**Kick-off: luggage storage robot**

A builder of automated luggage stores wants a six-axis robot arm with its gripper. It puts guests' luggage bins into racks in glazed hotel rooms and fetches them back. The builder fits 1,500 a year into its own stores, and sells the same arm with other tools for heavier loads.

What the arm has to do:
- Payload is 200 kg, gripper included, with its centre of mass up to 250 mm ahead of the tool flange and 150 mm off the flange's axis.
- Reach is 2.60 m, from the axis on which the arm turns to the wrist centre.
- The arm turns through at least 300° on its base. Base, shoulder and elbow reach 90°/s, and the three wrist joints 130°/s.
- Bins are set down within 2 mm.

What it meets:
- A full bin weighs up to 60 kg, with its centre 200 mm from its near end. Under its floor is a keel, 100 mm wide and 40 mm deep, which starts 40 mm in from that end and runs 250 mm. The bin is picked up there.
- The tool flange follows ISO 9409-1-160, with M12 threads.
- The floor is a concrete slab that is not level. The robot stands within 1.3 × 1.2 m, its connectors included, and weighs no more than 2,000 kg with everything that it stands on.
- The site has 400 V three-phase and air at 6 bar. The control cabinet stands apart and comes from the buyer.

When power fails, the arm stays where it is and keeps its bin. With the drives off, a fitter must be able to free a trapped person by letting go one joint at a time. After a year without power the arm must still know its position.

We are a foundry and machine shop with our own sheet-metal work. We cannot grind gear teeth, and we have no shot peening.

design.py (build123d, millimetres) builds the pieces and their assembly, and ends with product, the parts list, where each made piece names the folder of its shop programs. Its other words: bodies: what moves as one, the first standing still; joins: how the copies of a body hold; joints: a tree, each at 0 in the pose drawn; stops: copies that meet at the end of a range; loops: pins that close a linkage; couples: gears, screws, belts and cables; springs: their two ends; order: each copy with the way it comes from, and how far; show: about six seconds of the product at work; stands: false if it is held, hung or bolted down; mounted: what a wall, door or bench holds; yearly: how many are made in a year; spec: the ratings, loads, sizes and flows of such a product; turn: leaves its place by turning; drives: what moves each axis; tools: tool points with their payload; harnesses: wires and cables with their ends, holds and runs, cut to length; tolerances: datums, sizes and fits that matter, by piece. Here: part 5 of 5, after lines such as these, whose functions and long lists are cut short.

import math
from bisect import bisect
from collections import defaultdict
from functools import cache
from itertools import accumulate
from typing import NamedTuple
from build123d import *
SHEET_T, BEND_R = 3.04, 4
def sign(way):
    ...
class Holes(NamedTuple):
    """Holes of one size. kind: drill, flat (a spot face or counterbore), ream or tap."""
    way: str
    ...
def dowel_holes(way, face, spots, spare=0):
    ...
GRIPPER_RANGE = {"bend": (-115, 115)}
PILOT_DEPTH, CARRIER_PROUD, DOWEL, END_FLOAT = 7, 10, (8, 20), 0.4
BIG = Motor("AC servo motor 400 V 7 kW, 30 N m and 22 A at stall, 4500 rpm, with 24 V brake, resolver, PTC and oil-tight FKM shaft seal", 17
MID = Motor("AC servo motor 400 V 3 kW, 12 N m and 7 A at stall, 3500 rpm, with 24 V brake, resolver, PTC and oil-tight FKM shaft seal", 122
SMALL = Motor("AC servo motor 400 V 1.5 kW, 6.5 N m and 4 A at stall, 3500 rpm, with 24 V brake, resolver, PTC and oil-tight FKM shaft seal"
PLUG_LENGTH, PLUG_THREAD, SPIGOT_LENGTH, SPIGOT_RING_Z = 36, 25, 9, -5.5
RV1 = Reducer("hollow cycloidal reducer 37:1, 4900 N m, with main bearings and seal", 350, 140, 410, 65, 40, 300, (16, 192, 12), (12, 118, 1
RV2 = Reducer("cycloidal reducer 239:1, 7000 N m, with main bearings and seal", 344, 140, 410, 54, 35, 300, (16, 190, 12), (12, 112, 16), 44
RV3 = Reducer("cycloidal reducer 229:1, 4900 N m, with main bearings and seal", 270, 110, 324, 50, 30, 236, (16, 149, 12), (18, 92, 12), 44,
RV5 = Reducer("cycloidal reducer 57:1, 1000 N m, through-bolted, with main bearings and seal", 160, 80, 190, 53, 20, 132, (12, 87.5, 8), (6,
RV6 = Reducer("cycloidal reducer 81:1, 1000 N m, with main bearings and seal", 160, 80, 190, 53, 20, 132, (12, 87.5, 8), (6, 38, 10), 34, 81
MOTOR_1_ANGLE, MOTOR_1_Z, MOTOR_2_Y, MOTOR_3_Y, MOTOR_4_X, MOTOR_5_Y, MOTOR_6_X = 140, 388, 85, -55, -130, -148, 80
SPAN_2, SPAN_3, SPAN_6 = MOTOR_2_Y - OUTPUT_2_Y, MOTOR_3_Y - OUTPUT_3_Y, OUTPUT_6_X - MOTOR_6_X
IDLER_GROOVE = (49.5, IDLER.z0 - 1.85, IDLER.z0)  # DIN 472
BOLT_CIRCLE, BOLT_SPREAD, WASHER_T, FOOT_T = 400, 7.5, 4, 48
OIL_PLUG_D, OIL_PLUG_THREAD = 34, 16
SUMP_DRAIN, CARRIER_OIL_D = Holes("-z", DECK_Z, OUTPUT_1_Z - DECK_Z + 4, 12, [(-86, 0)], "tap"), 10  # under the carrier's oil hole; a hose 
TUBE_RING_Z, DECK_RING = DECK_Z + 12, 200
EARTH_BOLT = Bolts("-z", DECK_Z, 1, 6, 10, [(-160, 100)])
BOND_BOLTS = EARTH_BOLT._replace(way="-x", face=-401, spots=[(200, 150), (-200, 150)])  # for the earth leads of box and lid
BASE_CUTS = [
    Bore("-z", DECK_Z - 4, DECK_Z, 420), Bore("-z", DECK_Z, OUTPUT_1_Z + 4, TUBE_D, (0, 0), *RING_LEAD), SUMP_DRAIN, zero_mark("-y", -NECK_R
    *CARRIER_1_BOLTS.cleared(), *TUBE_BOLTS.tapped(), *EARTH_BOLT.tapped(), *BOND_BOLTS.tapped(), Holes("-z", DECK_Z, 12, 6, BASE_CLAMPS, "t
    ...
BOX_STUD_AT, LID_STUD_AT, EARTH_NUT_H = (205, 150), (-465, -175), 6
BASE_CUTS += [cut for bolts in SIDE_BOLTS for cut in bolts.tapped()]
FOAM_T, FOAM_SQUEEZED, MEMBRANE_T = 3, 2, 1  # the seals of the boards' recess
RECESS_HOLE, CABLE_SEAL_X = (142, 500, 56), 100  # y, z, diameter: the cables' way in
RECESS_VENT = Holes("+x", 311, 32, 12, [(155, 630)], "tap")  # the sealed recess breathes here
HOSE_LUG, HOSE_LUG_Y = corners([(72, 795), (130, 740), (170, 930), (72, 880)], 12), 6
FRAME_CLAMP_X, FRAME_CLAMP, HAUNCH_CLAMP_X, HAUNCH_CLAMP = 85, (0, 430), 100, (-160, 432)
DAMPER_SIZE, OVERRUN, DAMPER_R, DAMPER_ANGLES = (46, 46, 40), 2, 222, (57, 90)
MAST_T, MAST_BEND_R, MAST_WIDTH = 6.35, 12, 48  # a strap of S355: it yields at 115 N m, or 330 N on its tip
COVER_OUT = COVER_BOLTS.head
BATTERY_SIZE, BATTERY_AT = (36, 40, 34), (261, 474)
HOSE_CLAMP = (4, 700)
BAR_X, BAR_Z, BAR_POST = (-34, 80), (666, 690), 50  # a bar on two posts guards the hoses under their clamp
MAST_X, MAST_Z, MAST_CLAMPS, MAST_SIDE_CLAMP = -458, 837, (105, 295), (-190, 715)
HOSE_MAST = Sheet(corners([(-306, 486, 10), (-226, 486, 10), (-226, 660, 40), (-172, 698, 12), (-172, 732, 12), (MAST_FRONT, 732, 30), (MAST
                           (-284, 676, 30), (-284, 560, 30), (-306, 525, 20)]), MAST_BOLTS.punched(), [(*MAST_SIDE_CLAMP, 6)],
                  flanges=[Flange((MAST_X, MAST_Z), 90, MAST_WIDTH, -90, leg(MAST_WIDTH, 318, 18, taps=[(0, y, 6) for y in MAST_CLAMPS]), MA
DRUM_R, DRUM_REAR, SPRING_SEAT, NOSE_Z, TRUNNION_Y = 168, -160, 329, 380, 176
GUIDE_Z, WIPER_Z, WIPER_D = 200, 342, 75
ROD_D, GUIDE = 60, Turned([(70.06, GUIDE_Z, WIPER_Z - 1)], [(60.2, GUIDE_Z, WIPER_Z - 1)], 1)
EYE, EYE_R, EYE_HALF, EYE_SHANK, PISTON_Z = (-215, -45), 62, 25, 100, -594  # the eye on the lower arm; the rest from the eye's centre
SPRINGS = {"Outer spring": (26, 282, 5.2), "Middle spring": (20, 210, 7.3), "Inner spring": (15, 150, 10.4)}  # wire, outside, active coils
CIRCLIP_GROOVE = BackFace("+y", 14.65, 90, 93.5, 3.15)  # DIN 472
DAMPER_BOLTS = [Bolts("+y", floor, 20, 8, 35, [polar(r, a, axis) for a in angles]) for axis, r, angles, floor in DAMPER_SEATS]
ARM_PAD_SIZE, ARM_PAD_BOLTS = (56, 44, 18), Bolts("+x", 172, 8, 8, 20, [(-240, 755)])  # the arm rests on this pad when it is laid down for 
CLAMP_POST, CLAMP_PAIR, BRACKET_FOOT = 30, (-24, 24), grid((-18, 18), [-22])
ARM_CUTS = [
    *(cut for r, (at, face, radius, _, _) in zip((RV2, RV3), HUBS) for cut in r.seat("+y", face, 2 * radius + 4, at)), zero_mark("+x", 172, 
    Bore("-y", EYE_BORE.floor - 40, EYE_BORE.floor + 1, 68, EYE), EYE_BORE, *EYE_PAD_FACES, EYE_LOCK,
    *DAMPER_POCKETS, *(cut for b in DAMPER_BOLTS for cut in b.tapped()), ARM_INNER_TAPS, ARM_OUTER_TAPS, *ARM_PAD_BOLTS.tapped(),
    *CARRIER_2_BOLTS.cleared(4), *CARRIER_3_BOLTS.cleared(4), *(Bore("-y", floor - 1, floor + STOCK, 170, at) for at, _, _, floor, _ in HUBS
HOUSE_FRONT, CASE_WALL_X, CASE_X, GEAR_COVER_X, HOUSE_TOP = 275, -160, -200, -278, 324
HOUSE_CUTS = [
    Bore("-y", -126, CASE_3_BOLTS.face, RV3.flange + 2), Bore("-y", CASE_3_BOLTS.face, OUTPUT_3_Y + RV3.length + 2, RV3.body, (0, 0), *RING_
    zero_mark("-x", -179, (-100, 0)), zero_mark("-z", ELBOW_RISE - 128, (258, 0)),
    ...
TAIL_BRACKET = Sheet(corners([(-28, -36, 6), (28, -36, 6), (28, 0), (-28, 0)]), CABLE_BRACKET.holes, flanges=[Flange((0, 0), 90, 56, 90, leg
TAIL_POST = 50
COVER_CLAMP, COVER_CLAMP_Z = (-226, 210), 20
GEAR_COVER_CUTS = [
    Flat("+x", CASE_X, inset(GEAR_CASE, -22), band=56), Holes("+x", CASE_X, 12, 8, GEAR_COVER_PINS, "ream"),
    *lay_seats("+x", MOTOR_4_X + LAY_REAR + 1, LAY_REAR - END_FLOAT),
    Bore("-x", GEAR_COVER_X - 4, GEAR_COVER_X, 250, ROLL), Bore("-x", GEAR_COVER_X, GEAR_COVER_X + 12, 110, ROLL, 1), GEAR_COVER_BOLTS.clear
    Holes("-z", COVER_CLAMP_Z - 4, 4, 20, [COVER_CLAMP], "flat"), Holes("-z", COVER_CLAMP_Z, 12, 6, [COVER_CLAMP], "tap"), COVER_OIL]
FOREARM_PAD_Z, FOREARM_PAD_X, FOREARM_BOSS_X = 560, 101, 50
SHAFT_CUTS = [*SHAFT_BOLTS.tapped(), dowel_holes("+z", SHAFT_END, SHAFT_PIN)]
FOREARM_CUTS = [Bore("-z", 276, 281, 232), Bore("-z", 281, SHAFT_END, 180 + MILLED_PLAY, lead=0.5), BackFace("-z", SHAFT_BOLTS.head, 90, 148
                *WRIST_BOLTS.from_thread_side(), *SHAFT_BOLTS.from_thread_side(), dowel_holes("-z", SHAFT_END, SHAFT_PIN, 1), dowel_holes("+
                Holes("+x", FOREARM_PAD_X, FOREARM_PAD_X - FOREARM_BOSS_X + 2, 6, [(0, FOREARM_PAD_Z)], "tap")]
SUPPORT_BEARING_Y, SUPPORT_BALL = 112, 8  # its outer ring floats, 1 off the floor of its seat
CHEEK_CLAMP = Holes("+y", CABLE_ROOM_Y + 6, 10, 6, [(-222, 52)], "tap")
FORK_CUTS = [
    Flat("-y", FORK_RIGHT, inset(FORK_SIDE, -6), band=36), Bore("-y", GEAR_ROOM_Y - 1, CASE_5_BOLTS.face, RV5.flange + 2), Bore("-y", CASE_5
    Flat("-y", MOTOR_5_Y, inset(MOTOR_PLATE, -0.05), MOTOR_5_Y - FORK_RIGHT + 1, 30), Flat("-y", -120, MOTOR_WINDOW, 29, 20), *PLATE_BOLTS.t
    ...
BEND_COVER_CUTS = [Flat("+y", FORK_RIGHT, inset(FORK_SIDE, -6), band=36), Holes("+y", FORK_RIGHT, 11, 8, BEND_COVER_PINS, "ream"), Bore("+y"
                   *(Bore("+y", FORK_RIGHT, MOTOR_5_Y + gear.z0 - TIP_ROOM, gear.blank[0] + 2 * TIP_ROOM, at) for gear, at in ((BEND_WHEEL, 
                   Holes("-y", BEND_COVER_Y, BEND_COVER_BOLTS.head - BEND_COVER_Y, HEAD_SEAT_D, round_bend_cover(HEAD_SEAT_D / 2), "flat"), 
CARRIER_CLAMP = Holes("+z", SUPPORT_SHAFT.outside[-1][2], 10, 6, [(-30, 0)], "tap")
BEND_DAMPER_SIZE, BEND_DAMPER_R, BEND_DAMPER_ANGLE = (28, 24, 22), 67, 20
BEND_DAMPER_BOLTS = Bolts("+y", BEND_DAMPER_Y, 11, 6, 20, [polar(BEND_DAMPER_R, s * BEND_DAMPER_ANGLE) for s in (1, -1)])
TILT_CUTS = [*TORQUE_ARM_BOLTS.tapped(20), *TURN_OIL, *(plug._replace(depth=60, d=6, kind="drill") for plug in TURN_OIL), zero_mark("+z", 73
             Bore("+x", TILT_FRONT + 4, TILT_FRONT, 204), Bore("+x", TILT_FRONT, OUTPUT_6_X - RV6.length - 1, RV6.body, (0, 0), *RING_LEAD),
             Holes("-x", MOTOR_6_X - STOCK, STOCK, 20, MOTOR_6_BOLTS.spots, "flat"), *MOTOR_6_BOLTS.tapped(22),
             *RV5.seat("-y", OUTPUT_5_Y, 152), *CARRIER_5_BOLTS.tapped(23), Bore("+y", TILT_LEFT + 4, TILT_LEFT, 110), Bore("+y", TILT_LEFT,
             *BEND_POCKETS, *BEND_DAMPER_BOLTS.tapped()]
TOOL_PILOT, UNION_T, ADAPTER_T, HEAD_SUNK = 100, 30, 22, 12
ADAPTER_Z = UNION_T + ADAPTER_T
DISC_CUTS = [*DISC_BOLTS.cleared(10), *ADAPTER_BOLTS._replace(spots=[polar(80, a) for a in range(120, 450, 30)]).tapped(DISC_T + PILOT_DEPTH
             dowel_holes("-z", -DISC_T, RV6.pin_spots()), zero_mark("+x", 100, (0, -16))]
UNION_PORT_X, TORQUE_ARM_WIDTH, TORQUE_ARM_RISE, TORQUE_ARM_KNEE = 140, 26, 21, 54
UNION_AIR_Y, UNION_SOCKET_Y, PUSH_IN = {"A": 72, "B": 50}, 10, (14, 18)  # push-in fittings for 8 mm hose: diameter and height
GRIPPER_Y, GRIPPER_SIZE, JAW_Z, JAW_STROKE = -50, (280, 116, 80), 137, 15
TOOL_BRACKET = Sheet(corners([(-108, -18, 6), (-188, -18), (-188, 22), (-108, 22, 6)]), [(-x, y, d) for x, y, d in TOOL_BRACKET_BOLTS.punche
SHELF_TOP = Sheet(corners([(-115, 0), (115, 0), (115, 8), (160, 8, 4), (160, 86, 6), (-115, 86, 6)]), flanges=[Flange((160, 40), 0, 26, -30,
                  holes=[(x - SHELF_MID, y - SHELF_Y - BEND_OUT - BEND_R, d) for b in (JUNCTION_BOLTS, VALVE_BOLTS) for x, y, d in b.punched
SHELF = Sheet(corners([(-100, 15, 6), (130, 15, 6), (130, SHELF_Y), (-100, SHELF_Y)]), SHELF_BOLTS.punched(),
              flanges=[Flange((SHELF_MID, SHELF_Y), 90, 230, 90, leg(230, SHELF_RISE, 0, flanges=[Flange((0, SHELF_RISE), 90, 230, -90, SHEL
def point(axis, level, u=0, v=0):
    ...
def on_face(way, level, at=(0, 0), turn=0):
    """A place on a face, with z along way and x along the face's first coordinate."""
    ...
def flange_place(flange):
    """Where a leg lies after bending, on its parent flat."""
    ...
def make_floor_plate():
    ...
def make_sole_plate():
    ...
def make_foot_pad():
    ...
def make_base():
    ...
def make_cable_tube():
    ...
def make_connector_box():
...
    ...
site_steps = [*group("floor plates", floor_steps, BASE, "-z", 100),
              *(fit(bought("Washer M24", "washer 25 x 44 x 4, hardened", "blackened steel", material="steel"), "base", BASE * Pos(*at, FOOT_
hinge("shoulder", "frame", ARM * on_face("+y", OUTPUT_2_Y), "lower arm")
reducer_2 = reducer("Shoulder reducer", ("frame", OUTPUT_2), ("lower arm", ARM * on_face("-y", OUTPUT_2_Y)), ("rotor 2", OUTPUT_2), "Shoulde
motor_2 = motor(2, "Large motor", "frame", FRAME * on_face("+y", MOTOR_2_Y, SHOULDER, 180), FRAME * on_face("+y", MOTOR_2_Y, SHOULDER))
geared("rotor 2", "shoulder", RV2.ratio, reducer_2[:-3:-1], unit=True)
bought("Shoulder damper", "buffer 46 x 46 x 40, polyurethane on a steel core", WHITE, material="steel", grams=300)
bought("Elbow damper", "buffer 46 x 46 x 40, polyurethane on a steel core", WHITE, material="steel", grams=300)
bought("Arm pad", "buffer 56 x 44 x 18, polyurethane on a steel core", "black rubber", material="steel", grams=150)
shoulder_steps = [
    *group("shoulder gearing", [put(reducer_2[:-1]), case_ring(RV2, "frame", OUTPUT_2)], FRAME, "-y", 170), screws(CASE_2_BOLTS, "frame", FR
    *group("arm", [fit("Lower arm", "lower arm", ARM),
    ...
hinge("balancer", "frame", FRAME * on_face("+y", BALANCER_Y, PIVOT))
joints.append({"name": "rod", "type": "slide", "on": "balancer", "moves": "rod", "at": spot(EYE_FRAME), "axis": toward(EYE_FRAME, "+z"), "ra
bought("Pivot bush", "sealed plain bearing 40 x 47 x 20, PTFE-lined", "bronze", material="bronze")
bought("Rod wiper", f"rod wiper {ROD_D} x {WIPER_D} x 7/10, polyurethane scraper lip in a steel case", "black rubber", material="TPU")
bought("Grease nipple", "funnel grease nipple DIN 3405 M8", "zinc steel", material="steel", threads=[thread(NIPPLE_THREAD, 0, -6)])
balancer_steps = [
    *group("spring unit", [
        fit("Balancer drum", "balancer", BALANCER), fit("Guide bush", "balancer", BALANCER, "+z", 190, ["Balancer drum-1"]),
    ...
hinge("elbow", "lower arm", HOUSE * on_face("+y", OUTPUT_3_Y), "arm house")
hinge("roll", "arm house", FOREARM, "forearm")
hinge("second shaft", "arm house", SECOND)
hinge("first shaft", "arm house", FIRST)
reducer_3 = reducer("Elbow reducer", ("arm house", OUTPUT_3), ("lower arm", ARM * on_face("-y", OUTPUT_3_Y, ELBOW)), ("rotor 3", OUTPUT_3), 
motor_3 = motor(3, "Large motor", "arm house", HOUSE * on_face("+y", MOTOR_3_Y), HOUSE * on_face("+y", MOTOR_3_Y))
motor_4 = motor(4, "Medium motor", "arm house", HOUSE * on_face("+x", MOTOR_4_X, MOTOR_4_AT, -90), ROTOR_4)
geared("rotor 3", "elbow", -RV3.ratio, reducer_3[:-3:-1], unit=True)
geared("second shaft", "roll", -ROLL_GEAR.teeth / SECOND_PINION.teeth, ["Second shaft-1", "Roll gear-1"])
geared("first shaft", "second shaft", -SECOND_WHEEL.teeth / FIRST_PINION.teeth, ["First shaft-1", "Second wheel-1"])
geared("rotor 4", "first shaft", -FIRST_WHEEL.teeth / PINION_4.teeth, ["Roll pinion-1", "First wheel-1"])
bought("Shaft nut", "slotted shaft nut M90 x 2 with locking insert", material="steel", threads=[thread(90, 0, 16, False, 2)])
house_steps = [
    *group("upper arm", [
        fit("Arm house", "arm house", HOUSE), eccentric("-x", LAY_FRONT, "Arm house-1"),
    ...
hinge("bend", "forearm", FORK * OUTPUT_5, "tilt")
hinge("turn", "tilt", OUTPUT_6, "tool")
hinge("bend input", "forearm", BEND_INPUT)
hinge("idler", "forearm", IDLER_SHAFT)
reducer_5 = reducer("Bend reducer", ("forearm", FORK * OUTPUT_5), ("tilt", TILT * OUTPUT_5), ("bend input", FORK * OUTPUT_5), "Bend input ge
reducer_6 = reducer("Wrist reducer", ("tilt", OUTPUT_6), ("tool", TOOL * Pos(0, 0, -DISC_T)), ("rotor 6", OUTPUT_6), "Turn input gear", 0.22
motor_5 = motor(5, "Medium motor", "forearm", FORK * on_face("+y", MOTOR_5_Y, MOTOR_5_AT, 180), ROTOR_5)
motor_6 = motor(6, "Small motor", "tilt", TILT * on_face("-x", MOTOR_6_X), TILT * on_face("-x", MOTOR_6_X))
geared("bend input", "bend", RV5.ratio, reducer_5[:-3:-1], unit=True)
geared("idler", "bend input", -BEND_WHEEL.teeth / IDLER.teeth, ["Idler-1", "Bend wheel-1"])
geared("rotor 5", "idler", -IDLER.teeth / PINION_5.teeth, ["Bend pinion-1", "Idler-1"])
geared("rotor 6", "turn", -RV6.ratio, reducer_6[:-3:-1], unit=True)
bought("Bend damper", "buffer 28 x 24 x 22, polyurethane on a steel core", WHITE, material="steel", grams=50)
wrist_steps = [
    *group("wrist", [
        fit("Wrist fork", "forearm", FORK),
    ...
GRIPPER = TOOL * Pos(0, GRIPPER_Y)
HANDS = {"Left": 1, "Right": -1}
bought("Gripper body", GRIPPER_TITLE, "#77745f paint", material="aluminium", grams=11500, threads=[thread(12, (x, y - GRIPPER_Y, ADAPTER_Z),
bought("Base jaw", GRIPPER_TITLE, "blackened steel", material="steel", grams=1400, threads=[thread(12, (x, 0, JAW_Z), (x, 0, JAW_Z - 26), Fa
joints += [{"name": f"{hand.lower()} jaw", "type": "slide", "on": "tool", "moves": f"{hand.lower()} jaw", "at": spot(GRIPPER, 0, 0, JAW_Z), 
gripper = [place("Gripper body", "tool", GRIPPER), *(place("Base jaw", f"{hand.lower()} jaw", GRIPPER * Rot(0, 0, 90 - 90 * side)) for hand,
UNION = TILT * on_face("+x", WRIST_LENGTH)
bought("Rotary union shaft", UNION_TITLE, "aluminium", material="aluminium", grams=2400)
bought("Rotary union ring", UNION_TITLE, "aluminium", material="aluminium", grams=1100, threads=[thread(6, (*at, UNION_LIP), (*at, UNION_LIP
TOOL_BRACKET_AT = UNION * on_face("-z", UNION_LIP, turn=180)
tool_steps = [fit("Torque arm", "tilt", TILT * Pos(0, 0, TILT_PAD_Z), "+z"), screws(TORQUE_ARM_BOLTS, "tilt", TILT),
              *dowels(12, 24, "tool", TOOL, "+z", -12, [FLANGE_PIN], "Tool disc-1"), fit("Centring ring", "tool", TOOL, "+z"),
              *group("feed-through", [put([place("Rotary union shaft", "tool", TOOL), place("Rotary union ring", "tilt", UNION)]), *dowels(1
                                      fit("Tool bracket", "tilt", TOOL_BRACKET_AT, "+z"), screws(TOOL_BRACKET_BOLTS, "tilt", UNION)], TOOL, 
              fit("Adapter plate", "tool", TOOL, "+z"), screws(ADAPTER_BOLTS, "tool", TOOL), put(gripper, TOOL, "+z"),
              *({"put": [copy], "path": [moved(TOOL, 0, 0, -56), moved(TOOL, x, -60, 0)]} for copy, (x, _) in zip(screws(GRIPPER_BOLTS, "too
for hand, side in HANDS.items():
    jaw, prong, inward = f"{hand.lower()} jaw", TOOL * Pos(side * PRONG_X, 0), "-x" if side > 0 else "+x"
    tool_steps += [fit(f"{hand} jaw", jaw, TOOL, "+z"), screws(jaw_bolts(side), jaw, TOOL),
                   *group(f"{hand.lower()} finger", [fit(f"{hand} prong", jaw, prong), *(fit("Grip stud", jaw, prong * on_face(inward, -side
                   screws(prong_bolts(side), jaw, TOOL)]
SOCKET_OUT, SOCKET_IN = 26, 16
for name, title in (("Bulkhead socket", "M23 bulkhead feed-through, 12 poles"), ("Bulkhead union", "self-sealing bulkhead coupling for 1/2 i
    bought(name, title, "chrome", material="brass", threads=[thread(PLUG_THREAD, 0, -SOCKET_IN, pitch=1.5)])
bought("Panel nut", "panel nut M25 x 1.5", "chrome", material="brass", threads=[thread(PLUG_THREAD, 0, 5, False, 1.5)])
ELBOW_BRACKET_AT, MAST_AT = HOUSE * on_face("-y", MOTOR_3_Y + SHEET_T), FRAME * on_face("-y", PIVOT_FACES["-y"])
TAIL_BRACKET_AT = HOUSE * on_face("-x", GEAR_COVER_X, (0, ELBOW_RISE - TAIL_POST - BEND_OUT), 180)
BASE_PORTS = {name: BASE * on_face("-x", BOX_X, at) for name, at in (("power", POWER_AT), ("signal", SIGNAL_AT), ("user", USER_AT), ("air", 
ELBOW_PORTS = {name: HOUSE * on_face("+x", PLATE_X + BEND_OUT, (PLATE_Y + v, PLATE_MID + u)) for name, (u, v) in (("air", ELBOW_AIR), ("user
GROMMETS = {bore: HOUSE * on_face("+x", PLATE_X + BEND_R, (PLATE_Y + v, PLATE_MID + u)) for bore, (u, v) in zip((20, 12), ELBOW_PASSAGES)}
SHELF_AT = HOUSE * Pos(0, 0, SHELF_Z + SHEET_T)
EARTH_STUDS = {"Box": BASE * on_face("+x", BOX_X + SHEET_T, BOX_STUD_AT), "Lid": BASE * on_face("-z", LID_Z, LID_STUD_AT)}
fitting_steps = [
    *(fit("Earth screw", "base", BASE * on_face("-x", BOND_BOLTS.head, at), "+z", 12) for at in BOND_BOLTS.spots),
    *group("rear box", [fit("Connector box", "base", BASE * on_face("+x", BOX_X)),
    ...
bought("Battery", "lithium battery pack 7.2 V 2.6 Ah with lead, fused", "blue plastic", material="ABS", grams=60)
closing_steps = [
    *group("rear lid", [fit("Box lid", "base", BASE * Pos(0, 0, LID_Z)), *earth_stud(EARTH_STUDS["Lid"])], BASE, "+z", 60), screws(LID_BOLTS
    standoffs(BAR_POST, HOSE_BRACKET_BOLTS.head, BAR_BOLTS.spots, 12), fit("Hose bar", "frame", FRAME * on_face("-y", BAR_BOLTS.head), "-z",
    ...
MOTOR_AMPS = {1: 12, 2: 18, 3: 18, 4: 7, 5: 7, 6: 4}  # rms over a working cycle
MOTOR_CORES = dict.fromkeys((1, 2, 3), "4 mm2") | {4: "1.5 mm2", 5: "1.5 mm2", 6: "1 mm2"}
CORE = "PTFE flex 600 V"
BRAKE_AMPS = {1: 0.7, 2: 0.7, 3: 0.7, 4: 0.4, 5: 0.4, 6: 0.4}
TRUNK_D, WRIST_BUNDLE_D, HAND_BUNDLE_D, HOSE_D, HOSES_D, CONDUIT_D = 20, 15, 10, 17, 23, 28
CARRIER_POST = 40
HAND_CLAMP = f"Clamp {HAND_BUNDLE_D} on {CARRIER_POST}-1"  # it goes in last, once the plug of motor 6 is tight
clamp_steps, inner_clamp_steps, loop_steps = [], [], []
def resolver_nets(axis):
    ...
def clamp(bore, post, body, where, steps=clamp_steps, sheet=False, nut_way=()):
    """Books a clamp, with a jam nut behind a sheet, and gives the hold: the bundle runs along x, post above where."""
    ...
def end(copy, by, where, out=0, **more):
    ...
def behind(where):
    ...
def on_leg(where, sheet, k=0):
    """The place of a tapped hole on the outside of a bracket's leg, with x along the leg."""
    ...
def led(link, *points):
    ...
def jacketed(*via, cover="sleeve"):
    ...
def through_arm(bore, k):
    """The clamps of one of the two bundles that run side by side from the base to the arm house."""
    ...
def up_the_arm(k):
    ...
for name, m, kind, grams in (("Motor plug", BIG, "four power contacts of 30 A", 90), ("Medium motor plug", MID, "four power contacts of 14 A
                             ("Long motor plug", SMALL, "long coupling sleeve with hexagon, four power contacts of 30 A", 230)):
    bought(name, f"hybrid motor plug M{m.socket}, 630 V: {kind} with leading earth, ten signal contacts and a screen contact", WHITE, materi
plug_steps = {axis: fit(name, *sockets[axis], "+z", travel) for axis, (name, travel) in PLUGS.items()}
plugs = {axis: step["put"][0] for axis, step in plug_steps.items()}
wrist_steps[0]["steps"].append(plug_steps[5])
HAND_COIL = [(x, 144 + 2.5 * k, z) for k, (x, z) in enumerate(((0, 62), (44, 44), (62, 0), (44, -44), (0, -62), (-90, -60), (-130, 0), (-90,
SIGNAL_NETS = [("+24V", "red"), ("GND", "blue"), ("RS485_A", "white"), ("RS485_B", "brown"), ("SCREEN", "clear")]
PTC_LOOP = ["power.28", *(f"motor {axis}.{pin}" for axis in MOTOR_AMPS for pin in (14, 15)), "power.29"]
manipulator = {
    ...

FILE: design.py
    "holds": through_arm(TRUNK_D, 1) | {
        "frame": clamp(TRUNK_D, 70, "frame", FRAME * on_face("-x", FRAME_CLAMP_X, FRAME_CLAMP, 90)),
        "fork": {"body": "frame", "at": spot(FRAME, 40, 120, 500), "along": toward(FRAME, (0.5, 1, 0))},
        "recess": {"by": "Cable seal-1", "at": spot(FRAME, CABLE_SEAL_X, *RECESS_HOLE[:2]), "along": toward(FRAME, "+x")},
        "haunch": clamp(TRUNK_D, CLAMP_POST, "frame", FRAME * on_face("-x", HAUNCH_CLAMP_X, HAUNCH_CLAMP)),
        "breakout": {"body": "arm house", "at": spot(HOUSE, 250, 195, 240), "along": toward(HOUSE, (0, 0.4, -1))},
        "cover": clamp(WRIST_BUNDLE_D, 20, "arm house", HOUSE * on_face("-z", COVER_CLAMP_Z, COVER_CLAMP)),
        "tail": clamp(WRIST_BUNDLE_D, TAIL_POST, "arm house", on_leg(TAIL_BRACKET_AT, TAIL_BRACKET), sheet=True),
        "forearm": clamp(WRIST_BUNDLE_D, FOREARM_BOSS_X, "forearm", FOREARM * on_face("-x", FOREARM_BOSS_X, (0, FOREARM_PAD_Z), 90), inner_clamp_steps),
        "cheek": clamp(HAND_BUNDLE_D, CLAMP_POST, "forearm", FORK * on_face("+y", CHEEK_CLAMP.top, CHEEK_CLAMP.spots[0]), loop_steps) | {"after": HAND_CLAMP},
        "carrier": clamp(HAND_BUNDLE_D, CARRIER_POST, "tilt", TILT * on_face("+y", CARRIER_CLAMP.top, CARRIER_CLAMP.spots[0], -30), loop_steps) | {"after": HAND_CLAMP}},
    "runs": [
        jacketed("power", 385, "base"), ["signal", 335, "base"], ["power", 400, *led(BASE, (-440, 62, 85), (-250, 55, 100)), "earth"],
        jacketed("base", 560, *led(BASE, (-60, 22, 62), (10, 15, 140), (18, 5, 260)), "frame"),
        jacketed("frame", 180, spot(FRAME, 12, 45, 505), "fork"), jacketed("fork", 68, "recess"),
        jacketed("fork", 245, spot(FRAME, 45, 190, 570), "motor 1", cover="white sleeve"),
        jacketed("fork", 450, *led(FRAME, (20, 190, 600), (70, 270, 730)), "motor 2", cover="white sleeve"),
        *(["recess", length, plug] for plug, length in (("link", 200), ("resolvers 0", 175), ("resolvers 1", 165), ("brake supply", 120), ("brakes", 105))),
        jacketed("frame", 260, *led(FRAME, (25, -25, 500), (55, -85, 480)), "haunch", 800, *led(FRAME, (90, -380, 450), (220, -500, 610), (335, -410, 780)), *up_the_arm(1), 260, spot(HOUSE, 250, 120, 305), "breakout"),
        jacketed("breakout", 355, *led(HOUSE, (265, 200, 110), (200, 165, 10)), "motor 3"),
        jacketed("breakout", 465, *led(HOUSE, (240, 250, 60), (140, 255, -30)), "motor 4"),
        jacketed("breakout", 670, *led(HOUSE, (190, 300, 110), (20, 300, 40), (-130, 235, 5)), "cover", 525, *led(HOUSE, (-370, 170, 20), (-440, 80, 120), (-400, 15, 190)), "tail", 980, "forearm"),
        jacketed("forearm", 175, "motor 5"), jacketed("forearm", 445, *led(FORK, (-450, 60, 0), (-380, 135, 20)), "cheek"),
        jacketed("cheek", 1085, *led(FORK, *HAND_COIL), "carrier", 106, "motor 6")],
    "wires": [[net, f"power.{25 + k}", f"brake supply.{1 + k}", f"AWG20 {CORE} {colour}", amps] for k, (net, colour, amps) in enumerate((("RELEASE", "red", 3.3), ("0V_BRAKE", "blue", 3.3), ("+24V_SERVICE", "white", 0.7)))]
    + [[net, f"brakes.{pin}", f"motor {axis}.{5 + k}", f"AWG22 {CORE} {colour}", amps] for axis, amps in BRAKE_AMPS.items() for k, (net, pin, colour) in enumerate(((f"BRAKE{axis}", axis + 6, "grey"), ("0V_BRAKE", axis, "black")))]
    + [[f"PTC{k}", *PTC_LOOP[2 * k:2 * k + 2], f"AWG26 {CORE} violet", 0.01] for k in range(7)] + [["PE", "power.PE", "earth.1", "4 mm2 green-yellow"]]
    + [[net, f"power.{4 * axis - 4 + pin}", f"motor {axis}.{pin}", f"{MOTOR_CORES[axis]} {CORE} {colour}", amps * (pin < 4)]
       for axis, amps in MOTOR_AMPS.items() for pin, (net, colour) in enumerate(((f"U{axis}", "brown"), (f"V{axis}", "black"), (f"W{axis}", "grey"), ("PE", "green-yellow")), 1)],
    "cables": [{"kind": "3x2x0.14 screened twisted-pair robot cable", "d": 5.5, "from": f"resolvers {(axis - 1) // 3}", "to": f"motor {axis}",
                "cores": [[net, str((axis - 1) % 3 * 7 + pin), str(6 + pin), colour, 0.02] for pin, (net, colour) in enumerate(zip(resolver_nets(axis), ("white", "brown", "green", "yellow", "grey", "pink", "clear")), 1)]} for axis in MOTOR_AMPS]
    + [{"kind": "2x2x0.14 screened twisted-pair robot cable", "d": 4.4, "from": "signal", "to": "link", "cores": [[net, str(pin), str(pin), colour, 0.1] for pin, (net, colour) in enumerate(SIGNAL_NETS, 1)]}]}
earth_leads = [{
    "name": f"{name} earth", "after": plugs[6],
    "ends": {"base": {"on": f"Earth screw-{k + 2}", "by": "ring M6", "at": spot(BASE, BOND_BOLTS.face, *BOND_BOLTS.spots[k]), "out": toward(BASE, "-z"), "row": toward(BASE, "-x")},
             "stud": {"on": f"Earth stud-{k + 1}", "by": "ring M6", "at": spot(EARTH_STUDS[name], 0, 0, EARTH_NUT_H), "out": toward(BASE, out), "row": toward(EARTH_STUDS[name], "+z")}},
    "runs": [["base", length, spot(BASE, *via), "stud"]], "wires": [["PE", "base.1", "stud.1", "4 mm2 flex green-yellow"]]}
    for k, (name, out, length, via) in enumerate((("Box", "-z", 240, (-490, 205, 90)), ("Lid", "-x", 300, (-500, -195, 95))))]
drain_hose = {
    "name": "Drain hose", "after": plugs[6],
    "ends": {"sump": end("Drain elbow-1", "fitting", DRAIN_ELBOW_AT * on_face("-x", -10, (0, 15))), "coupling": end("Drain coupling-1", "fitting", behind(BASE_PORTS["oil"]), SOCKET_IN)},
    "runs": [["sump", 530, *led(BASE, (-230, 0, 103), (-330, -50, 80), (-420, -62, 45)), "coupling"]], "cables": [{"kind": "black NBR oil hose", "d": 10, "from": "sump", "to": "coupling"}]}
battery_lead = {
    "name": "Battery lead", "after": plugs[6],
    "ends": {"board": {"board": "Measurement board-1", "ref": "J4"}, "battery": end("Battery-1", "lead", FRAME * on_face("-y", COVER_OUT + FOAM_SQUEEZED, BATTERY_AT), BATTERY_SIZE[2], pitch=2)},
    "runs": [["board", 130, "battery"]], "wires": [["VBAT", "board.1", "battery.1", "AWG24 red", 0.00015], ["GND", "board.2", "battery.2", "AWG24 black", 0.00015]]}  # on standby: two years
USER_CABLE = {"kind": "2x2x0.34 screened twisted-pair robot cable, 120 ohm", "d": 6.2, "cores": [[net, str(pin), str(pin), colour, amps] for pin, (net, colour, amps) in enumerate(  # pins to CiA 303-1
    (("SCREEN_TOOL", "clear", 0), ("+24V_TOOL", "red", 1), ("0V_TOOL", "black", 1), ("CAN_H", "white", 0.05), ("CAN_L", "blue", 0.05)), 1)]}
hose_package = {
    "name": "Hose package", "after": plugs[6],
    "ends": {"air in": end("Bulkhead union-1", "fitting", behind(BASE_PORTS["air"]), SOCKET_IN), "user in": end("Bulkhead socket-2", "M23 12", behind(BASE_PORTS["user"]), SOCKET_IN),
             "air out": end("Bulkhead union-2", "fitting", ELBOW_PORTS["air"], SOCKET_OUT), "user out": end("Bulkhead socket-3", "M23 12", ELBOW_PORTS["user"], SOCKET_OUT)},
    "holds": through_arm(HOSES_D, 0) | {
        "bracket": clamp(HOSES_D, CLAMP_POST, "frame", FRAME * on_face("+y", HOSE_LUG_Y + SHEET_T, HOSE_CLAMP, 90), sheet=True, nut_way=[moved(FRAME, -50, 0, 0), moved(FRAME, 0, 400, 0)]),
        **{f"mast {k}": clamp(HOSES_D, CLAMP_POST, "frame", on_leg(MAST_AT, HOSE_MAST, k)) for k in (0, 1)},
        "motor": {"by": "tape", "on": "Large motor cover-1", "at": spot(FRAME, -160, 120, MOTOR_1_Z + BIG.length + 14), "along": toward(FRAME, (-1, -0.3, 0))},
        "mast side": clamp(HOSES_D, CLAMP_POST, "frame", MAST_AT * Pos(*MAST_SIDE_CLAMP, MAST_T)),
        "split": {"body": "arm house", "at": spot(HOUSE, 325, 170, -70), "along": toward(HOUSE, (-0.2, -0.3, -1))}},
    "runs": [["air in", 465, "base"], ["user in", 340, "base"],
             ["base", 900, *led(BASE, (-80, -24, 64), (-18, -12, 150)), spot(FRAME, -20, 0, 400), "bracket", 500, *led(FRAME, (4, 45, 790), (0, 110, 836), (-15, 170, 800), (-50, 170, 710)),
              "motor", 500, *led(FRAME, (-300, 80, 700), (-420, 20, 830)), "mast 1", 195, "mast 0", 445, spot(FRAME, -395, -440, 815), "mast side", 805, *led(FRAME, (0, -500, 715), (200, -550, 760), (298, -430, 770)), *up_the_arm(0), 655, *led(HOUSE, (210, 130, 325), (300, 235, 200)), "split"],
             ["split", 360, "air out"], ["split", 255, "user out"]],
    "cables": [{"kind": "blue rubber air hose", "d": HOSE_D, "from": "air in", "to": "air out"}, USER_CABLE | {"from": "user in", "to": "user out"}]}
SHELF_TOP_AT = HOUSE * Pos(0, 0, HOUSE_TOP) * flange_place(SHELF.flanges[0]) * flange_place(SHELF.flanges[0].leg.flanges[0])
valve_air = {
    "name": "Valve air", "after": plugs[6],
    "ends": {"plate": end("Bulkhead union-2", "fitting", behind(ELBOW_PORTS["air"]), SOCKET_IN), "valve": end("Air valve-1", "fitting", SHELF_AT * on_face("+y", 140, (155, 16)))},
    "holds": {"grommet": {"by": "Grommet 12-1", "at": spot(GROMMETS[12], 0, 0, SHEET_T / 2), "along": toward(HOUSE, "+x")}},
    "runs": [["plate", 440, *led(HOUSE, (-20, 5, -246), (-99, 39, -208), (-20, 52, -190)), "grommet", 980, *led(HOUSE, (250, 140, -170), (345, 200, -40), (325, 262, 200), (262, 262, 330), (183, 221, 404)), "valve"]],
    "cables": [{"kind": "orange PU hose", "d": 12, "from": "plate", "to": "valve"}]}
box_cable = {
    "name": "Box cable", "after": plugs[6],
    "ends": {"plate": end("Bulkhead socket-3", "M23 12", behind(ELBOW_PORTS["user"]), SOCKET_IN), "box": end("Junction box-1", "M12 5", SHELF_AT * on_face("+y", 150, (-10, 30), 90), exit=toward(HOUSE, "+x"))},
    "runs": [["plate", 1370, *led(HOUSE, (-50, 102, -225), (0, 97, -252), (85, 97, -248), (250, 165, -195), (362, 212, -40), (338, 272, 200), (245, 230, 350), (130, 185, 425)), "box"]],
    "cables": [USER_CABLE | {"from": "plate", "to": "box"}]}
GRIPPER_TOP = GRIPPER * on_face("+y", GRIPPER_SIZE[1] / 2, (0, ADAPTER_Z + 58))
SENSOR_CABLE = {"kind": "3x0.25 robot cable", "cores": [[net, str(pin), str(pin), colour, 0.02] for pin, net, colour in ((1, "+24V_TOOL", "brown"), (3, "0V_TOOL", "blue"), (4, "GRIPPED", "black"))]}  # IEC 61076-2-104
# The conduit bows out beside the forearm; its slack follows axes 4 and 5 to their ends
CONDUIT_SAG = [(422, 222, 108), (490, 340, -58), (597, 445, -148), (715, 465, -153), (902, 390, -76), (1100, 282, 58)]
tool_conduit = {
    "name": "Tool conduit", "after": "Cable cover-1",
    "ends": {**{f"valve {port}": end("Air valve-1", "fitting", SHELF_AT * on_face("+x", 166, (y, 16))) for port, y in (("A", 106), ("B", 122))},
             **{f"ring {port}": end("Rotary union ring-1", "fitting", UNION * on_face("+x", UNION_PORT_X, (y, UNION_T / 2)), PUSH_IN[1]) for port, y in UNION_AIR_Y.items()},
             "ring signal": end("Rotary union ring-1", "M8 4", UNION * on_face("+x", UNION_PORT_X, (UNION_SOCKET_Y, UNION_T / 2))),
             "input": end("Junction box-1", "M8 4", SHELF_AT * on_face("+x", 92, (112, 48)))},
    "holds": {"shelf": clamp(CONDUIT_D, CLAMP_POST, "arm house", on_leg(SHELF_TOP_AT, SHELF_TOP), sheet=True),
              "tool": clamp(CONDUIT_D, CLAMP_POST, "tilt", on_leg(TOOL_BRACKET_AT, TOOL_BRACKET) * Rot(0, 0, -30), tool_steps, sheet=True)},
    "runs": [*([name, length, "shelf"] for name, length in (("valve A", 87), ("valve B", 87), ("input", 145))),
             *(["tool", length, name] for name, length in (("ring A", 128), ("ring B", 113), ("ring signal", 100))),
             {"via": ["shelf", 1660, *led(HOUSE, *CONDUIT_SAG), "tool"], "cover": "conduit 23"}],
    "cables": [*({"kind": "blue PU hose", "d": 8, "from": f"valve {port}", "to": f"ring {port}"} for port in "AB"), SENSOR_CABLE | {"from": "input", "to": "ring signal"}]}
gripper_leads = [{
    "name": name, "after": "Cable cover-1",
    "ends": {"union": end("Rotary union shaft-1", by, TOOL * on_face("+z", ADAPTER_Z - 1, outlet)), "gripper": end("Gripper body-1", by, GRIPPER_TOP * Pos(x, 0))},
    "runs": [["union", length, "gripper"]], "cables": [cable | {"from": "union", "to": "gripper"}]}
    for name, by, cable, outlet, x, length in (("Grip hose", "fitting", {"kind": "blue PU hose", "d": 8}, (26, 26), 118, 160), ("Opening hose", "fitting", {"kind": "blue PU hose", "d": 8}, (2, 32), 94, 160),
                                               ("Sensor lead", "M8 4", SENSOR_CABLE, (-24, 26), -84, 115))]
valve_leads = [{
    "name": name, "after": plugs[6],
    "ends": {"output": end("Junction box-1", "M8 4", SHELF_AT * on_face("-y", 76, output), keyed="by its label"), "coil": end("Air valve-1", "mould", SHELF_AT * on_face("-y", 84, coil))},
    "runs": [["output", length, "coil"]], "cables": [{"kind": "2x0.25 cable", "from": "output", "to": "coil", "cores": [[net, "4", "1", "black", 0.1], ["0V_TOOL", "3", "2", "blue", 0.1]]}]}
    for name, net, output, coil, length in (("Valve lead", "GRIP", (74, 20), (134, 20), 110), ("Opening lead", "OPEN", (54, 20), (154, 20), 175))]
harnesses = [manipulator, *earth_leads, battery_lead, drain_hose, hose_package, valve_air, box_cable, tool_conduit, *gripper_leads, *valve_leads]


def copies(name, piece):
    return [where * piece for where in places[name]]


if __name__ == "__main__":
    assembly = Compound(children=[
        *copies("Floor plate", make_floor_plate()),  # Floor plate
        *copies("Sole plate", make_sole_plate()),  # Sole plate
        *copies("Screw M20x60", make_screw(20, 60)),  # Screw M20x60
        *copies("Screw M20x110", make_screw(20, 110)),  # Screw M20x110
        *copies("Nut M20", make_nut(30, 20, 18)),  # Nut M20
        *copies("Foot pad", make_foot_pad()),  # Foot pad
        *copies("Dowel 16x40", make_round((16, 0, 40))),  # Dowel 16x40
        *copies("Swing reducer case", make_reducer_case(RV1)),  # Swing reducer case
        *copies("Swing reducer seal", make_reducer_seal(RV1)),  # Swing reducer seal
        *copies("Swing reducer bearing", make_main_bearing(RV1)),  # Swing reducer bearing
        *copies("Swing reducer carrier", make_reducer_carrier(RV1)),  # Swing reducer carrier
        *copies("Centre sleeve", make_centre_sleeve()),  # Centre sleeve
        *copies("Large motor housing", make_motor_housing(BIG)),  # Large motor housing
        *copies("Large motor cover", make_motor_cover(BIG)),  # Large motor cover
        *copies("Large motor bearing", make_motor_bearing(BIG)),  # Large motor bearing
        *copies("Large motor seal", make_motor_seal(BIG)),  # Large motor seal
        *copies("Large motor brake", make_motor_brake(BIG)),  # Large motor brake
        *copies("Large motor resolver", make_motor_resolver(BIG)),  # Large motor resolver
        *copies("Large motor stator", make_motor_stator(BIG)),  # Large motor stator
        *copies("Large motor rotor", make_motor_rotor(BIG)),  # Large motor rotor
        *copies("Frame", make_frame()),  # Frame
        *copies("Seal 105x125x12", make_round((125, 0, 12), bore=105)),  # Seal 105x125x12
        *copies("O-ring 345x3", make_o_ring(345, 3)),  # O-ring 345x3
        *copies("Key 10x8x18", make_key(10, 8, 18)),  # Key 10x8x18
        *copies("Centre gear", make_centre_gear()),  # Centre gear
        *copies("Screw M12x60", make_screw(12, 60)),  # Screw M12x60
        *copies("Stop pin", make_stop_pin()),  # Stop pin
        *copies("Set screw", make_socket_plug((10, -20, 0), key=5)),  # Set screw
        *copies("O-ring 200x3", make_o_ring(DECK_RING, 3)),  # O-ring 200x3
        *copies("Drain elbow", make_round((SUMP_DRAIN.d, -10, 0), (20, 0, 24))),  # Drain elbow
        *copies("Base", make_base()),  # Base
        *copies("Screw M16x55", make_screw(16, 55)),  # Screw M16x55
        *copies("Cable tube", make_cable_tube()),  # Cable tube
        *copies("O-ring 100x3", make_o_ring(100, 3)),  # O-ring 100x3
        *copies("Washer M6", make_round((12, 0, 1.6), bore=6.4)),  # Washer M6
        *copies("Screw M6x20", make_screw(6, 20)),  # Screw M6x20
        *copies("Earth screw", make_screw(EARTH_BOLT.size, EARTH_BOLT.length)),  # Earth screw
        *copies("Washer M24", make_round((44, 0, WASHER_T), bore=25)),  # Washer M24
        *copies("Screw M24x120", make_screw(24, 120)),  # Screw M24x120
        *copies("O-ring 127x2", make_o_ring(127, 2)),  # O-ring 127x2
        *copies("Swing pinion", make_swing_pinion()),  # Swing pinion
        *copies("Screw M8x110", make_screw(8, 110)),  # Screw M8x110
        *copies("Screw M10x35", make_screw(10, 35)),  # Screw M10x35
        *copies("Oil plug", make_socket_plug((OIL_PLUG_THREAD, -14, 0), (OIL_PLUG_D, 0, 8), key=10)),  # Oil plug

        *copies("Vent plug", make_round((RECESS_VENT.d, -10, 0), (22, 0, 8), (27, 8, 34))),  # Vent plug
        *copies("Shoulder reducer case", make_reducer_case(RV2)),  # Shoulder reducer case
        *copies("Shoulder reducer seal", make_reducer_seal(RV2)),  # Shoulder reducer seal
        *copies("Shoulder reducer bearing", make_main_bearing(RV2)),  # Shoulder reducer bearing
        *copies("Shoulder reducer carrier", make_reducer_carrier(RV2)),  # Shoulder reducer carrier
        *copies("Shoulder input gear", make_input_gear(RV2, BIG, SPAN_2)),  # Shoulder input gear
        *copies("O-ring 339x3", make_o_ring(339, 3)),  # O-ring 339x3
        *copies("Screw M12x55", make_screw(12, 55)),  # Screw M12x55
        *copies("Lower arm", make_lower_arm()),  # Lower arm
        *copies("Shoulder damper", make_damper(DAMPER_SIZE, DAMPER_BOLTS[0].grip)),  # Shoulder damper
        *copies("Screw M8x35", make_screw(8, 35)),  # Screw M8x35
        *copies("Elbow damper", make_damper(DAMPER_SIZE, DAMPER_BOLTS[1].grip)),  # Elbow damper
        *copies("Arm pad", make_damper(ARM_PAD_SIZE, ARM_PAD_BOLTS.grip)),  # Arm pad
        *copies("Bend damper", make_damper(BEND_DAMPER_SIZE, BEND_DAMPER_BOLTS.grip, BEND_DAMPER_BOLTS.size)),  # Bend damper
        *copies("Screw M8x20", make_screw(8, 20)),  # Screw M8x20
        *copies("Screw M16x60", make_screw(16, 60)),  # Screw M16x60
        *copies("Flush plug", make_socket_plug((10, -11, -1), key=5)),  # Flush plug
        *copies("Balancer drum", make_balancer_drum()),  # Balancer drum
        *copies("Guide bush", make_guide_bush()),  # Guide bush
        *copies("Rod wiper", make_round((WIPER_D, 0, 7), (ROD_D + 5, 7, 10), bore=ROD_D)),  # Rod wiper
        *copies("Grease nipple", make_grease_nipple()),  # Grease nipple
        *copies("Pivot bush", make_round((47.04, 0, 20), bore=40)),  # Pivot bush
        *copies("Outer spring", make_spring("Outer spring")),  # Outer spring
        *copies("Middle spring", make_spring("Middle spring")),  # Middle spring
        *copies("Inner spring", make_spring("Inner spring")),  # Inner spring
        *copies("Piston rod", make_piston_rod()),  # Piston rod
        *copies("Piston", make_piston()),  # Piston
        *copies("Rod eye", make_rod_eye()),  # Rod eye
        *copies("Bearing 22210 inner", make_ring("22210", outer=False)),  # Bearing 22210 inner
        *copies("Bearing 22210 outer", make_ring("22210", outer=True)),  # Bearing 22210 outer
        *copies("Circlip", make_circlip(CIRCLIP_GROOVE.root, 80, 3)),  # Circlip
        *copies("End plate", make_end_plate()),  # End plate
        *copies("Screw M10x25", make_screw(10, 25)),  # Screw M10x25
        *copies("End cap", make_end_cap()),  # End cap
        *copies("Screw M6x16", make_screw(6, 16)),  # Screw M6x16
        *copies("Eye spacer", make_eye_spacer()),  # Eye spacer
        *copies("Seal 60x90x8", make_round((90, 0, 8), bore=60)),  # Seal 60x90x8
        *copies("Seal 60x80x8", make_round((80, 0, 8), bore=60)),  # Seal 60x80x8
        *copies("Pivot pin", make_pivot_pin()),  # Pivot pin
        *copies("Eye pin", make_eye_pin()),  # Eye pin
        *copies("Pivot plug", make_socket_plug((16, -16, 0), key=8)),  # Pivot plug
        *copies("Elbow reducer case", make_reducer_case(RV3)),  # Elbow reducer case
        *copies("Elbow reducer seal", make_reducer_seal(RV3)),  # Elbow reducer seal
        *copies("Elbow reducer bearing", make_main_bearing(RV3)),  # Elbow reducer bearing
        *copies("Elbow reducer carrier", make_reducer_carrier(RV3)),  # Elbow reducer carrier
        *copies("Elbow input gear", make_input_gear(RV3, BIG, SPAN_3)),  # Elbow input gear
        *copies("Screw M8x70", make_screw(8, 70)),  # Screw M8x70
        *copies("Medium motor housing", make_motor_housing(MID)),  # Medium motor housing
        *copies("Medium motor cover", make_motor_cover(MID)),  # Medium motor cover
        *copies("Medium motor bearing", make_motor_bearing(MID)),  # Medium motor bearing
        *copies("Medium motor seal", make_motor_seal(MID)),  # Medium motor seal
        *copies("Medium motor brake", make_motor_brake(MID)),  # Medium motor brake
        *copies("Medium motor resolver", make_motor_resolver(MID)),  # Medium motor resolver
        *copies("Medium motor stator", make_motor_stator(MID)),  # Medium motor stator
        *copies("Medium motor rotor", make_motor_rotor(MID)),  # Medium motor rotor
        *copies("Arm house", make_arm_house()),  # Arm house
        *copies("Bearing 32026 inner", make_ring("32026", outer=False)),  # Bearing 32026 inner
        *copies("Bearing 32026 outer", make_ring("32026", outer=True)),  # Bearing 32026 outer
        *copies("Seal 180x210x15", make_round((210, 0, 15), bore=180)),  # Seal 180x210x15
        *copies("Forearm shaft", make_forearm_shaft()),  # Forearm shaft
        *copies("Preload ring", make_preload_ring()),  # Preload ring
        *copies("Bearing 32020 inner", make_ring("32020", outer=False)),  # Bearing 32020 inner
        *copies("Bearing 32020 outer", make_ring("32020", outer=True)),  # Bearing 32020 outer
        *copies("Bearing NJ204 inner", make_ring("NJ204", outer=False)),  # Bearing NJ204 inner
        *copies("Bearing NJ204 outer", make_ring("NJ204", outer=True)),  # Bearing NJ204 outer
        *copies("Bearing NJ205 inner", make_ring("NJ205", outer=False)),  # Bearing NJ205 inner
        *copies("Bearing NJ205 outer", make_ring("NJ205", outer=True)),  # Bearing NJ205 outer
        *copies("Key 14x9x40", make_key(14, 9, 40)),  # Key 14x9x40
        *copies("Roll gear", make_roll_gear()),  # Roll gear
        *copies("Shaft nut", make_shaft_nut()),  # Shaft nut
        *copies("First shaft", make_first_shaft()),  # First shaft
        *copies("Key 8x7x14", make_key(8, 7, 14)),  # Key 8x7x14
        *copies("First wheel", make_first_wheel()),  # First wheel
        *copies("Second shaft", make_second_shaft()),  # Second shaft
        *copies("Eccentric bush", make_eccentric_bush()),  # Eccentric bush
        *copies("Key 10x8x32", make_key(10, 8, 32)),  # Key 10x8x32
        *copies("Second wheel", make_second_wheel()),  # Second wheel
        *copies("Dowel 8x20", make_round((8, 0, 20))),  # Dowel 8x20
        *copies("Diamond pin", make_diamond_pin()),  # Diamond pin
        *copies("Gear cover", make_gear_cover()),  # Gear cover
        *copies("Seal 85x110x12", make_round((110, 0, 12), bore=85)),  # Seal 85x110x12
        *copies("O-ring 265x3", make_o_ring(265, 3)),  # O-ring 265x3
        *copies("Screw M12x50", make_screw(12, 50)),  # Screw M12x50
        *copies("Screw M10x30", make_screw(10, 30)),  # Screw M10x30
        *copies("O-ring 107x2", make_o_ring(107, 2)),  # O-ring 107x2
        *copies("Roll pinion", make_roll_pinion()),  # Roll pinion
        *copies("Screw M6x80", make_screw(6, 80)),  # Screw M6x80
        *copies("Screw M8x30", make_screw(8, 30)),  # Screw M8x30
        *copies("Forearm tube", make_forearm_tube()),  # Forearm tube
        *copies("Screw M12x45", make_screw(12, 45)),  # Screw M12x45
        *copies("Cable bracket", make_cable_bracket()),  # Cable bracket
        *copies("Bend reducer case", make_reducer_case(RV5)),  # Bend reducer case
        *copies("Wrist reducer case", make_reducer_case(RV6)),  # Wrist reducer case
        *copies("Bend reducer seal", make_reducer_seal(RV5)),  # Bend reducer seal
        *copies("Wrist reducer seal", make_reducer_seal(RV6)),  # Wrist reducer seal
        *copies("Bend reducer bearing", make_main_bearing(RV5)),  # Bend reducer bearing
        *copies("Wrist reducer bearing", make_main_bearing(RV6)),  # Wrist reducer bearing
        *copies("Bend reducer carrier", make_reducer_carrier(RV5)),  # Bend reducer carrier
        *copies("Wrist reducer carrier", make_reducer_carrier(RV6)),  # Wrist reducer carrier
        *copies("Bend input gear", make_bend_input()),  # Bend input gear
        *copies("Turn input gear", make_input_gear(RV6, SMALL, SPAN_6)),  # Turn input gear
        *copies("Small motor housing", make_motor_housing(SMALL)),  # Small motor housing
        *copies("Small motor cover", make_motor_cover(SMALL)),  # Small motor cover
        *copies("Small motor bearing", make_motor_bearing(SMALL)),  # Small motor bearing
        *copies("Small motor seal", make_motor_seal(SMALL)),  # Small motor seal
        *copies("Small motor brake", make_motor_brake(SMALL)),  # Small motor brake
        *copies("Small motor resolver", make_motor_resolver(SMALL)),  # Small motor resolver
        *copies("Small motor stator", make_motor_stator(SMALL)),  # Small motor stator
        *copies("Small motor rotor", make_motor_rotor(SMALL)),  # Small motor rotor
        *copies("Wrist fork", make_wrist_fork()),  # Wrist fork
        *copies("Tilt housing", make_tilt_housing()),  # Tilt housing
        *copies("O-ring 157x2", make_o_ring(157, 2)),  # O-ring 157x2
        *copies("O-ring 77x2", make_o_ring(77, 2)),  # O-ring 77x2
        *copies("Screw M6x70", make_screw(6, 70)),  # Screw M6x70
        *copies("Tool disc", make_tool_disc()),  # Tool disc
        *copies("Screw M10x20", make_screw(10, 20)),  # Screw M10x20
        *copies("Screw M12x70", make_screw(12, 70)),  # Screw M12x70
        *copies("Bearing 6914 inner", make_ring("6914", outer=False, ball=SUPPORT_BALL)),  # Bearing 6914 inner
        *copies("Bearing 6914 outer", make_ring("6914", outer=True, ball=SUPPORT_BALL)),  # Bearing 6914 outer
        *copies("Support shaft", make_support_shaft()),  # Support shaft
        *copies("Motor plate", make_motor_plate()),  # Motor plate
        *copies("Screw M8x25", make_screw(8, 25)),  # Screw M8x25
        *copies("Bend pinion", make_bend_pinion()),  # Bend pinion
        *copies("Idler pin", make_idler_pin()),  # Idler pin
        *copies("Idler", make_idler()),  # Idler
        *copies("Bearing 3204 inner", make_ring("3204", outer=False)),  # Bearing 3204 inner
        *copies("Bearing 3204 outer", make_ring("3204", outer=True)),  # Bearing 3204 outer
        *copies("Idler circlip", make_circlip(IDLER_GROOVE[0], 40, 1.75)),  # Idler circlip
        *copies("Washer M8", make_round((24, 0, 2), bore=8.4)),  # Washer M8
        *copies("Screw M8x16", make_screw(8, 16)),  # Screw M8x16
        *copies("Bend shaft", make_bend_shaft()),  # Bend shaft
        *copies("Bend wheel", make_bend_wheel()),  # Bend wheel
        *copies("Bearing 6004 inner", make_ring("6004", outer=False)),  # Bearing 6004 inner
        *copies("Bearing 6004 outer", make_ring("6004", outer=True)),  # Bearing 6004 outer
        *copies("Bend cover", make_bend_cover()),  # Bend cover
        *copies("Screw M6x25", make_screw(6, 25)),  # Screw M6x25
        *copies("Gripper body", make_gripper_body()),  # Gripper body
        *copies("Base jaw", make_base_jaw()),  # Base jaw
        *copies("Dowel 12x24", make_round((12, 0, 24))),  # Dowel 12x24
        *copies("Centring ring", make_centring_ring()),  # Centring ring
        *copies("Torque arm", make_torque_arm()),  # Torque arm
        *copies("Rotary union shaft", make_union_shaft()),  # Rotary union shaft
        *copies("Rotary union ring", make_union_ring()),  # Rotary union ring
        *copies("Adapter plate", make_adapter_plate()),  # Adapter plate
        *copies("Screw M12x40", make_screw(12, 40)),  # Screw M12x40
        *copies("Tool bracket", make_tool_bracket()),  # Tool bracket
        *copies("Left jaw", make_left_jaw()),  # Left jaw
        *copies("Left prong", make_left_prong()),  # Left prong
        *copies("Grip stud", make_grip_stud()),  # Grip stud
        *copies("Right jaw", make_right_jaw()),  # Right jaw
        *copies("Right prong", make_right_prong()),  # Right prong
        *copies("Connector box", make_connector_box()),  # Connector box
        *copies("Power socket", make_power_socket()),  # Power socket
        *copies("Screw M4x16", make_screw(4, 16)),  # Screw M4x16
        *copies("Lock nut M4", make_lock_nut(4)),  # Lock nut M4
        *copies("Bulkhead socket", make_round((PLUG_THREAD, -SOCKET_IN, 0), (32, 0, 5), (23, 5, SOCKET_OUT))),  # Bulkhead socket
        *copies("Panel nut", make_nut(30, PLUG_THREAD, 5)),  # Panel nut
        *copies("Bulkhead union", make_round((PLUG_THREAD, -SOCKET_IN, 0), (32, 0, 8), (22, 8, SOCKET_OUT))),  # Bulkhead union
        *copies("Drain coupling", make_round((PLUG_THREAD, -SOCKET_IN, 0), (32, 0, 8), (20, 8, SOCKET_OUT))),  # Drain coupling
        *copies("Box lid", make_box_lid()),  # Box lid
        *copies("Earth stud", make_screw(6, 20)),  # Earth stud
        *copies("Earth nut", make_flange_nut()),  # Earth nut
        *copies("Lock nut M6", make_lock_nut(6)),  # Lock nut M6
        *copies("Cable seal", make_round((57, -6, 6), bore=18)),  # Cable seal
        *copies("Standoff 20", make_standoff(20)),  # Standoff 20
        *copies("Measurement board", make_measurement_board()),  # Measurement board
        *copies("Screw M4x8", make_screw(4, 8)),  # Screw M4x8
        *copies("Standoff 110", make_standoff(110)),  # Standoff 110
        *copies("Brake board", make_brake_board()),  # Brake board
        *copies("Hose bracket", make_hose_bracket()),  # Hose bracket
        *copies("Standoff 50", make_standoff(BAR_POST)),  # Standoff 50
        *copies("Hose bar", make_hose_bar()),  # Hose bar
        *copies("Hose mast", make_hose_mast()),  # Hose mast
        *copies("Tail bracket", make_tail_bracket()),  # Tail bracket
        *copies("Screw M6x10", make_screw(6, 10)),  # Screw M6x10
        *copies("Elbow bracket", make_elbow_bracket()),  # Elbow bracket
        *copies("Grommet 20", make_grommet(20)),  # Grommet 20
        *copies("Grommet 12", make_grommet(12)),  # Grommet 12
        *copies("Plug guard", make_plug_guard()),  # Plug guard
        *copies("Screw M5x16", make_screw(5, 16)),  # Screw M5x16
        *copies("Lock nut M5", make_lock_nut(5)),  # Lock nut M5
        *copies("Shelf", make_shelf()),  # Shelf
        *copies("Junction box", make_junction_box()),  # Junction box
        *copies("Air valve", make_valve()),  # Air valve
        *copies("Screw M4x40", make_screw(4, 40)),  # Screw M4x40
        *copies("Cable cover", make_cable_cover()),  # Cable cover
        *copies("Cable cap", make_cable_cap()),  # Cable cap
        *copies("Screw M5x10", make_screw(5, 10)),  # Screw M5x10
        *copies("Cover gasket", make_cover_gasket()),  # Cover gasket
        *copies("Board cover", make_board_cover()),  # Board cover
        *copies("Button membrane", make_button_membrane()),  # Button membrane
        *copies("Blanking plug", make_round((20.4, -6, 0), (28, 0, 9))),  # Blanking plug
        *copies("Button guard", make_button_guard()),  # Button guard
        *copies("Screw M3x8", make_screw(3, 8)),  # Screw M3x8
        *copies("Lid gasket", make_lid_gasket()),  # Lid gasket
        *copies("Battery lid", make_battery_lid()),  # Battery lid
        *copies("Battery", make_battery()),  # Battery
        *copies("Screw M3x10", make_screw(3, 10)),  # Screw M3x10
        *copies("Motor plug", make_motor_plug(BIG)),  # Motor plug
        *copies("Medium motor plug", make_motor_plug(MID)),  # Medium motor plug
        *copies("Long motor plug", make_long_plug()),  # Long motor plug
        *copies("Clamp 10 on 40", make_clamp(10, 40)),  # Clamp 10 on 40
        *copies("Clamp 20 on 50", make_clamp(20, 50)),  # Clamp 20 on 50
        *copies("Clamp 20 on 30", make_clamp(20, 30)),  # Clamp 20 on 30
        *copies("Clamp 20 on 20", make_clamp(20, 20)),  # Clamp 20 on 20
        *copies("Clamp 10 on 30", make_clamp(10, 30)),  # Clamp 10 on 30
        *copies("Clamp 23 on 30", make_clamp(23, 30)),  # Clamp 23 on 30
        *copies("Jam nut", make_nut(10, 6, 3)),  # Jam nut
        *copies("Clamp 23 on 20", make_clamp(23, 20)),  # Clamp 23 on 20
        *copies("Clamp 20 on 70", make_clamp(20, 70)),  # Clamp 20 on 70
        *copies("Clamp 15 on 20", make_clamp(15, 20)),  # Clamp 15 on 20
        *copies("Clamp 15 on 50", make_clamp(15, 50)),  # Clamp 15 on 50
        *copies("Clamp 23 on 50", make_clamp(23, 50)),  # Clamp 23 on 50
        *copies("Clamp 28 on 30", make_clamp(28, 30)),  # Clamp 28 on 30
    ])

# Motor and gearing at each joint: motor, rated and peak N m, degrees a second. Rated is the motor's stall torque times the ratio, less 15% in a
# cycloidal reducer and 4% in a spur stage, and no more than the reducer bears; as with any servo, the lasting torque falls toward top speed,
# which a move holds for under a second. The balancer takes up to 8000 N m off the shoulder.
DRIVES = {"swing": (1, 4500, 9800, 110), "shoulder": (2, 6090, 14000, 110), "elbow": (3, 4900, 12000, 110), "roll": (4, 1080, 2400, 190), "bend": (5, 1000, 2400, 150), "turn": (6, 440, 1100, 210)}
# The pin holes are reamed to these zones of position; the reducers are ordered with the closer one
PIN_ZONE, LONG_PIN_ZONE = 0.06, 0.12
PINNED = {"Base": BASE_CUTS, "Lower arm": ARM_CUTS, "Arm house": HOUSE_CUTS, "Gear cover": GEAR_COVER_CUTS, "Forearm shaft": SHAFT_CUTS, "Forearm tube": FOREARM_CUTS, "Wrist fork": FORK_CUTS,
          "Bend cover": BEND_COVER_CUTS, "Tilt housing": TILT_CUTS, "Tool disc": DISC_CUTS,
          **{f"{size} carrier": [dowel_holes("+z", 0, r.pin_spots())] for size, r in REDUCERS.items()}}
tolerances = {name: {"features": [{"at": list(point(cut.way, cut.top - sign(cut.way) * cut.depth / 2, *at)), "position": LONG_PIN_ZONE if name == "Lower arm" else PIN_ZONE}
                                  for cut in cuts if isinstance(cut, Holes) and (cut.kind, cut.d) == ("ream", DOWEL[0]) for at in cut.spots]} for name, cuts in PINNED.items()}

product = {
    "name": "Six-axis luggage storage robot, 200 kg, 2.60 m",
    "yearly": 1500,
    "pieces": pieces,
    "bodies": bodies,
    "joins": joins,
    "joints": joints,
    "couples": couples,
    "loops": [{"between": ["rod", "lower arm"], "at": spot(EYE_FRAME), "axis": toward(ARM, "+y")}],
    "stops": [{"joint": f"{hand.lower()} jaw", "at": at, "between": [f"Base jaw-{k + 1}", "Gripper body-1"]} for k, hand in enumerate(HANDS) for at in (0, JAW_STROKE)],
    "springs": [{"copy": f"{name}-1", "from": ["rod", spot(EYE_FRAME, 0, 0, PISTON_Z)], "to": ["balancer", spot(BALANCER, 0, 0, SPRING_SEAT)]} for name in SPRINGS],
    "drives": [{"joint": joint, "by": motor_parts[axis][-2:], "rated": rated, "peak": peak, "speed": speed, "brake": True} for joint, (axis, rated, peak, speed) in DRIVES.items()]
    + [{"joint": f"{hand.lower()} jaw", "by": ["Gripper body-1", f"Base jaw-{k + 1}"], "rated": 3000, "peak": 3000, "speed": 40} for k, hand in enumerate(HANDS)],
    "tools": [{"on": "Tool disc-1", "at": spot(TOOL), "payload_kg": 200, "limits": GRIPPER_RANGE}],  # the payload includes the gripper
    "harnesses": harnesses,
    "tolerances": tolerances,
    "order": column_steps + shoulder_steps + house_steps + inner_clamp_steps + balancer_steps + fitting_steps + clamp_steps + [plug_steps[axis] for axis in (1, 2, 3, 4)]
    + wrist_steps + [plug_steps[6]] + loop_steps + tool_steps + closing_steps + site_steps,
    "show": [
        {"move": {"shoulder": 20, "elbow": 15, "bend": -34, "left jaw": JAW_STROKE, "right jaw": JAW_STROKE}, "seconds": 1.2},
        {"move": {"shoulder": 42, "elbow": -9, "bend": -32}, "seconds": 0.9},
        {"move": {"left jaw": 0, "right jaw": 0}, "seconds": 0.4},
        {"move": {"shoulder": 14, "elbow": 17, "bend": -30}, "seconds": 0.9},
        {"move": {"swing": -60, "shoulder": 22, "elbow": -11, "roll": -71, "bend": 29, "turn": 69}, "seconds": 1.6},
        {"move": {"swing": -66, "shoulder": 41, "elbow": -32, "roll": -70, "bend": 23, "turn": 69}, "seconds": 0.9},
        {"move": {"left jaw": JAW_STROKE, "right jaw": JAW_STROKE}, "seconds": 0.4},
        {"move": {"swing": 0, "shoulder": 0, "elbow": 0, "roll": 0, "bend": 0, "turn": 0, "left jaw": 0, "right jaw": 0}, "seconds": 1.5}],
    "stands": False,
    "mounted": ["Floor plate-1"],
    "spec": {"grams": 1_250_000 + 330_000 + 35_000 + 15_000, "volts": 400, "mates": [["Tool disc-1", "PCD 160"]]},
}
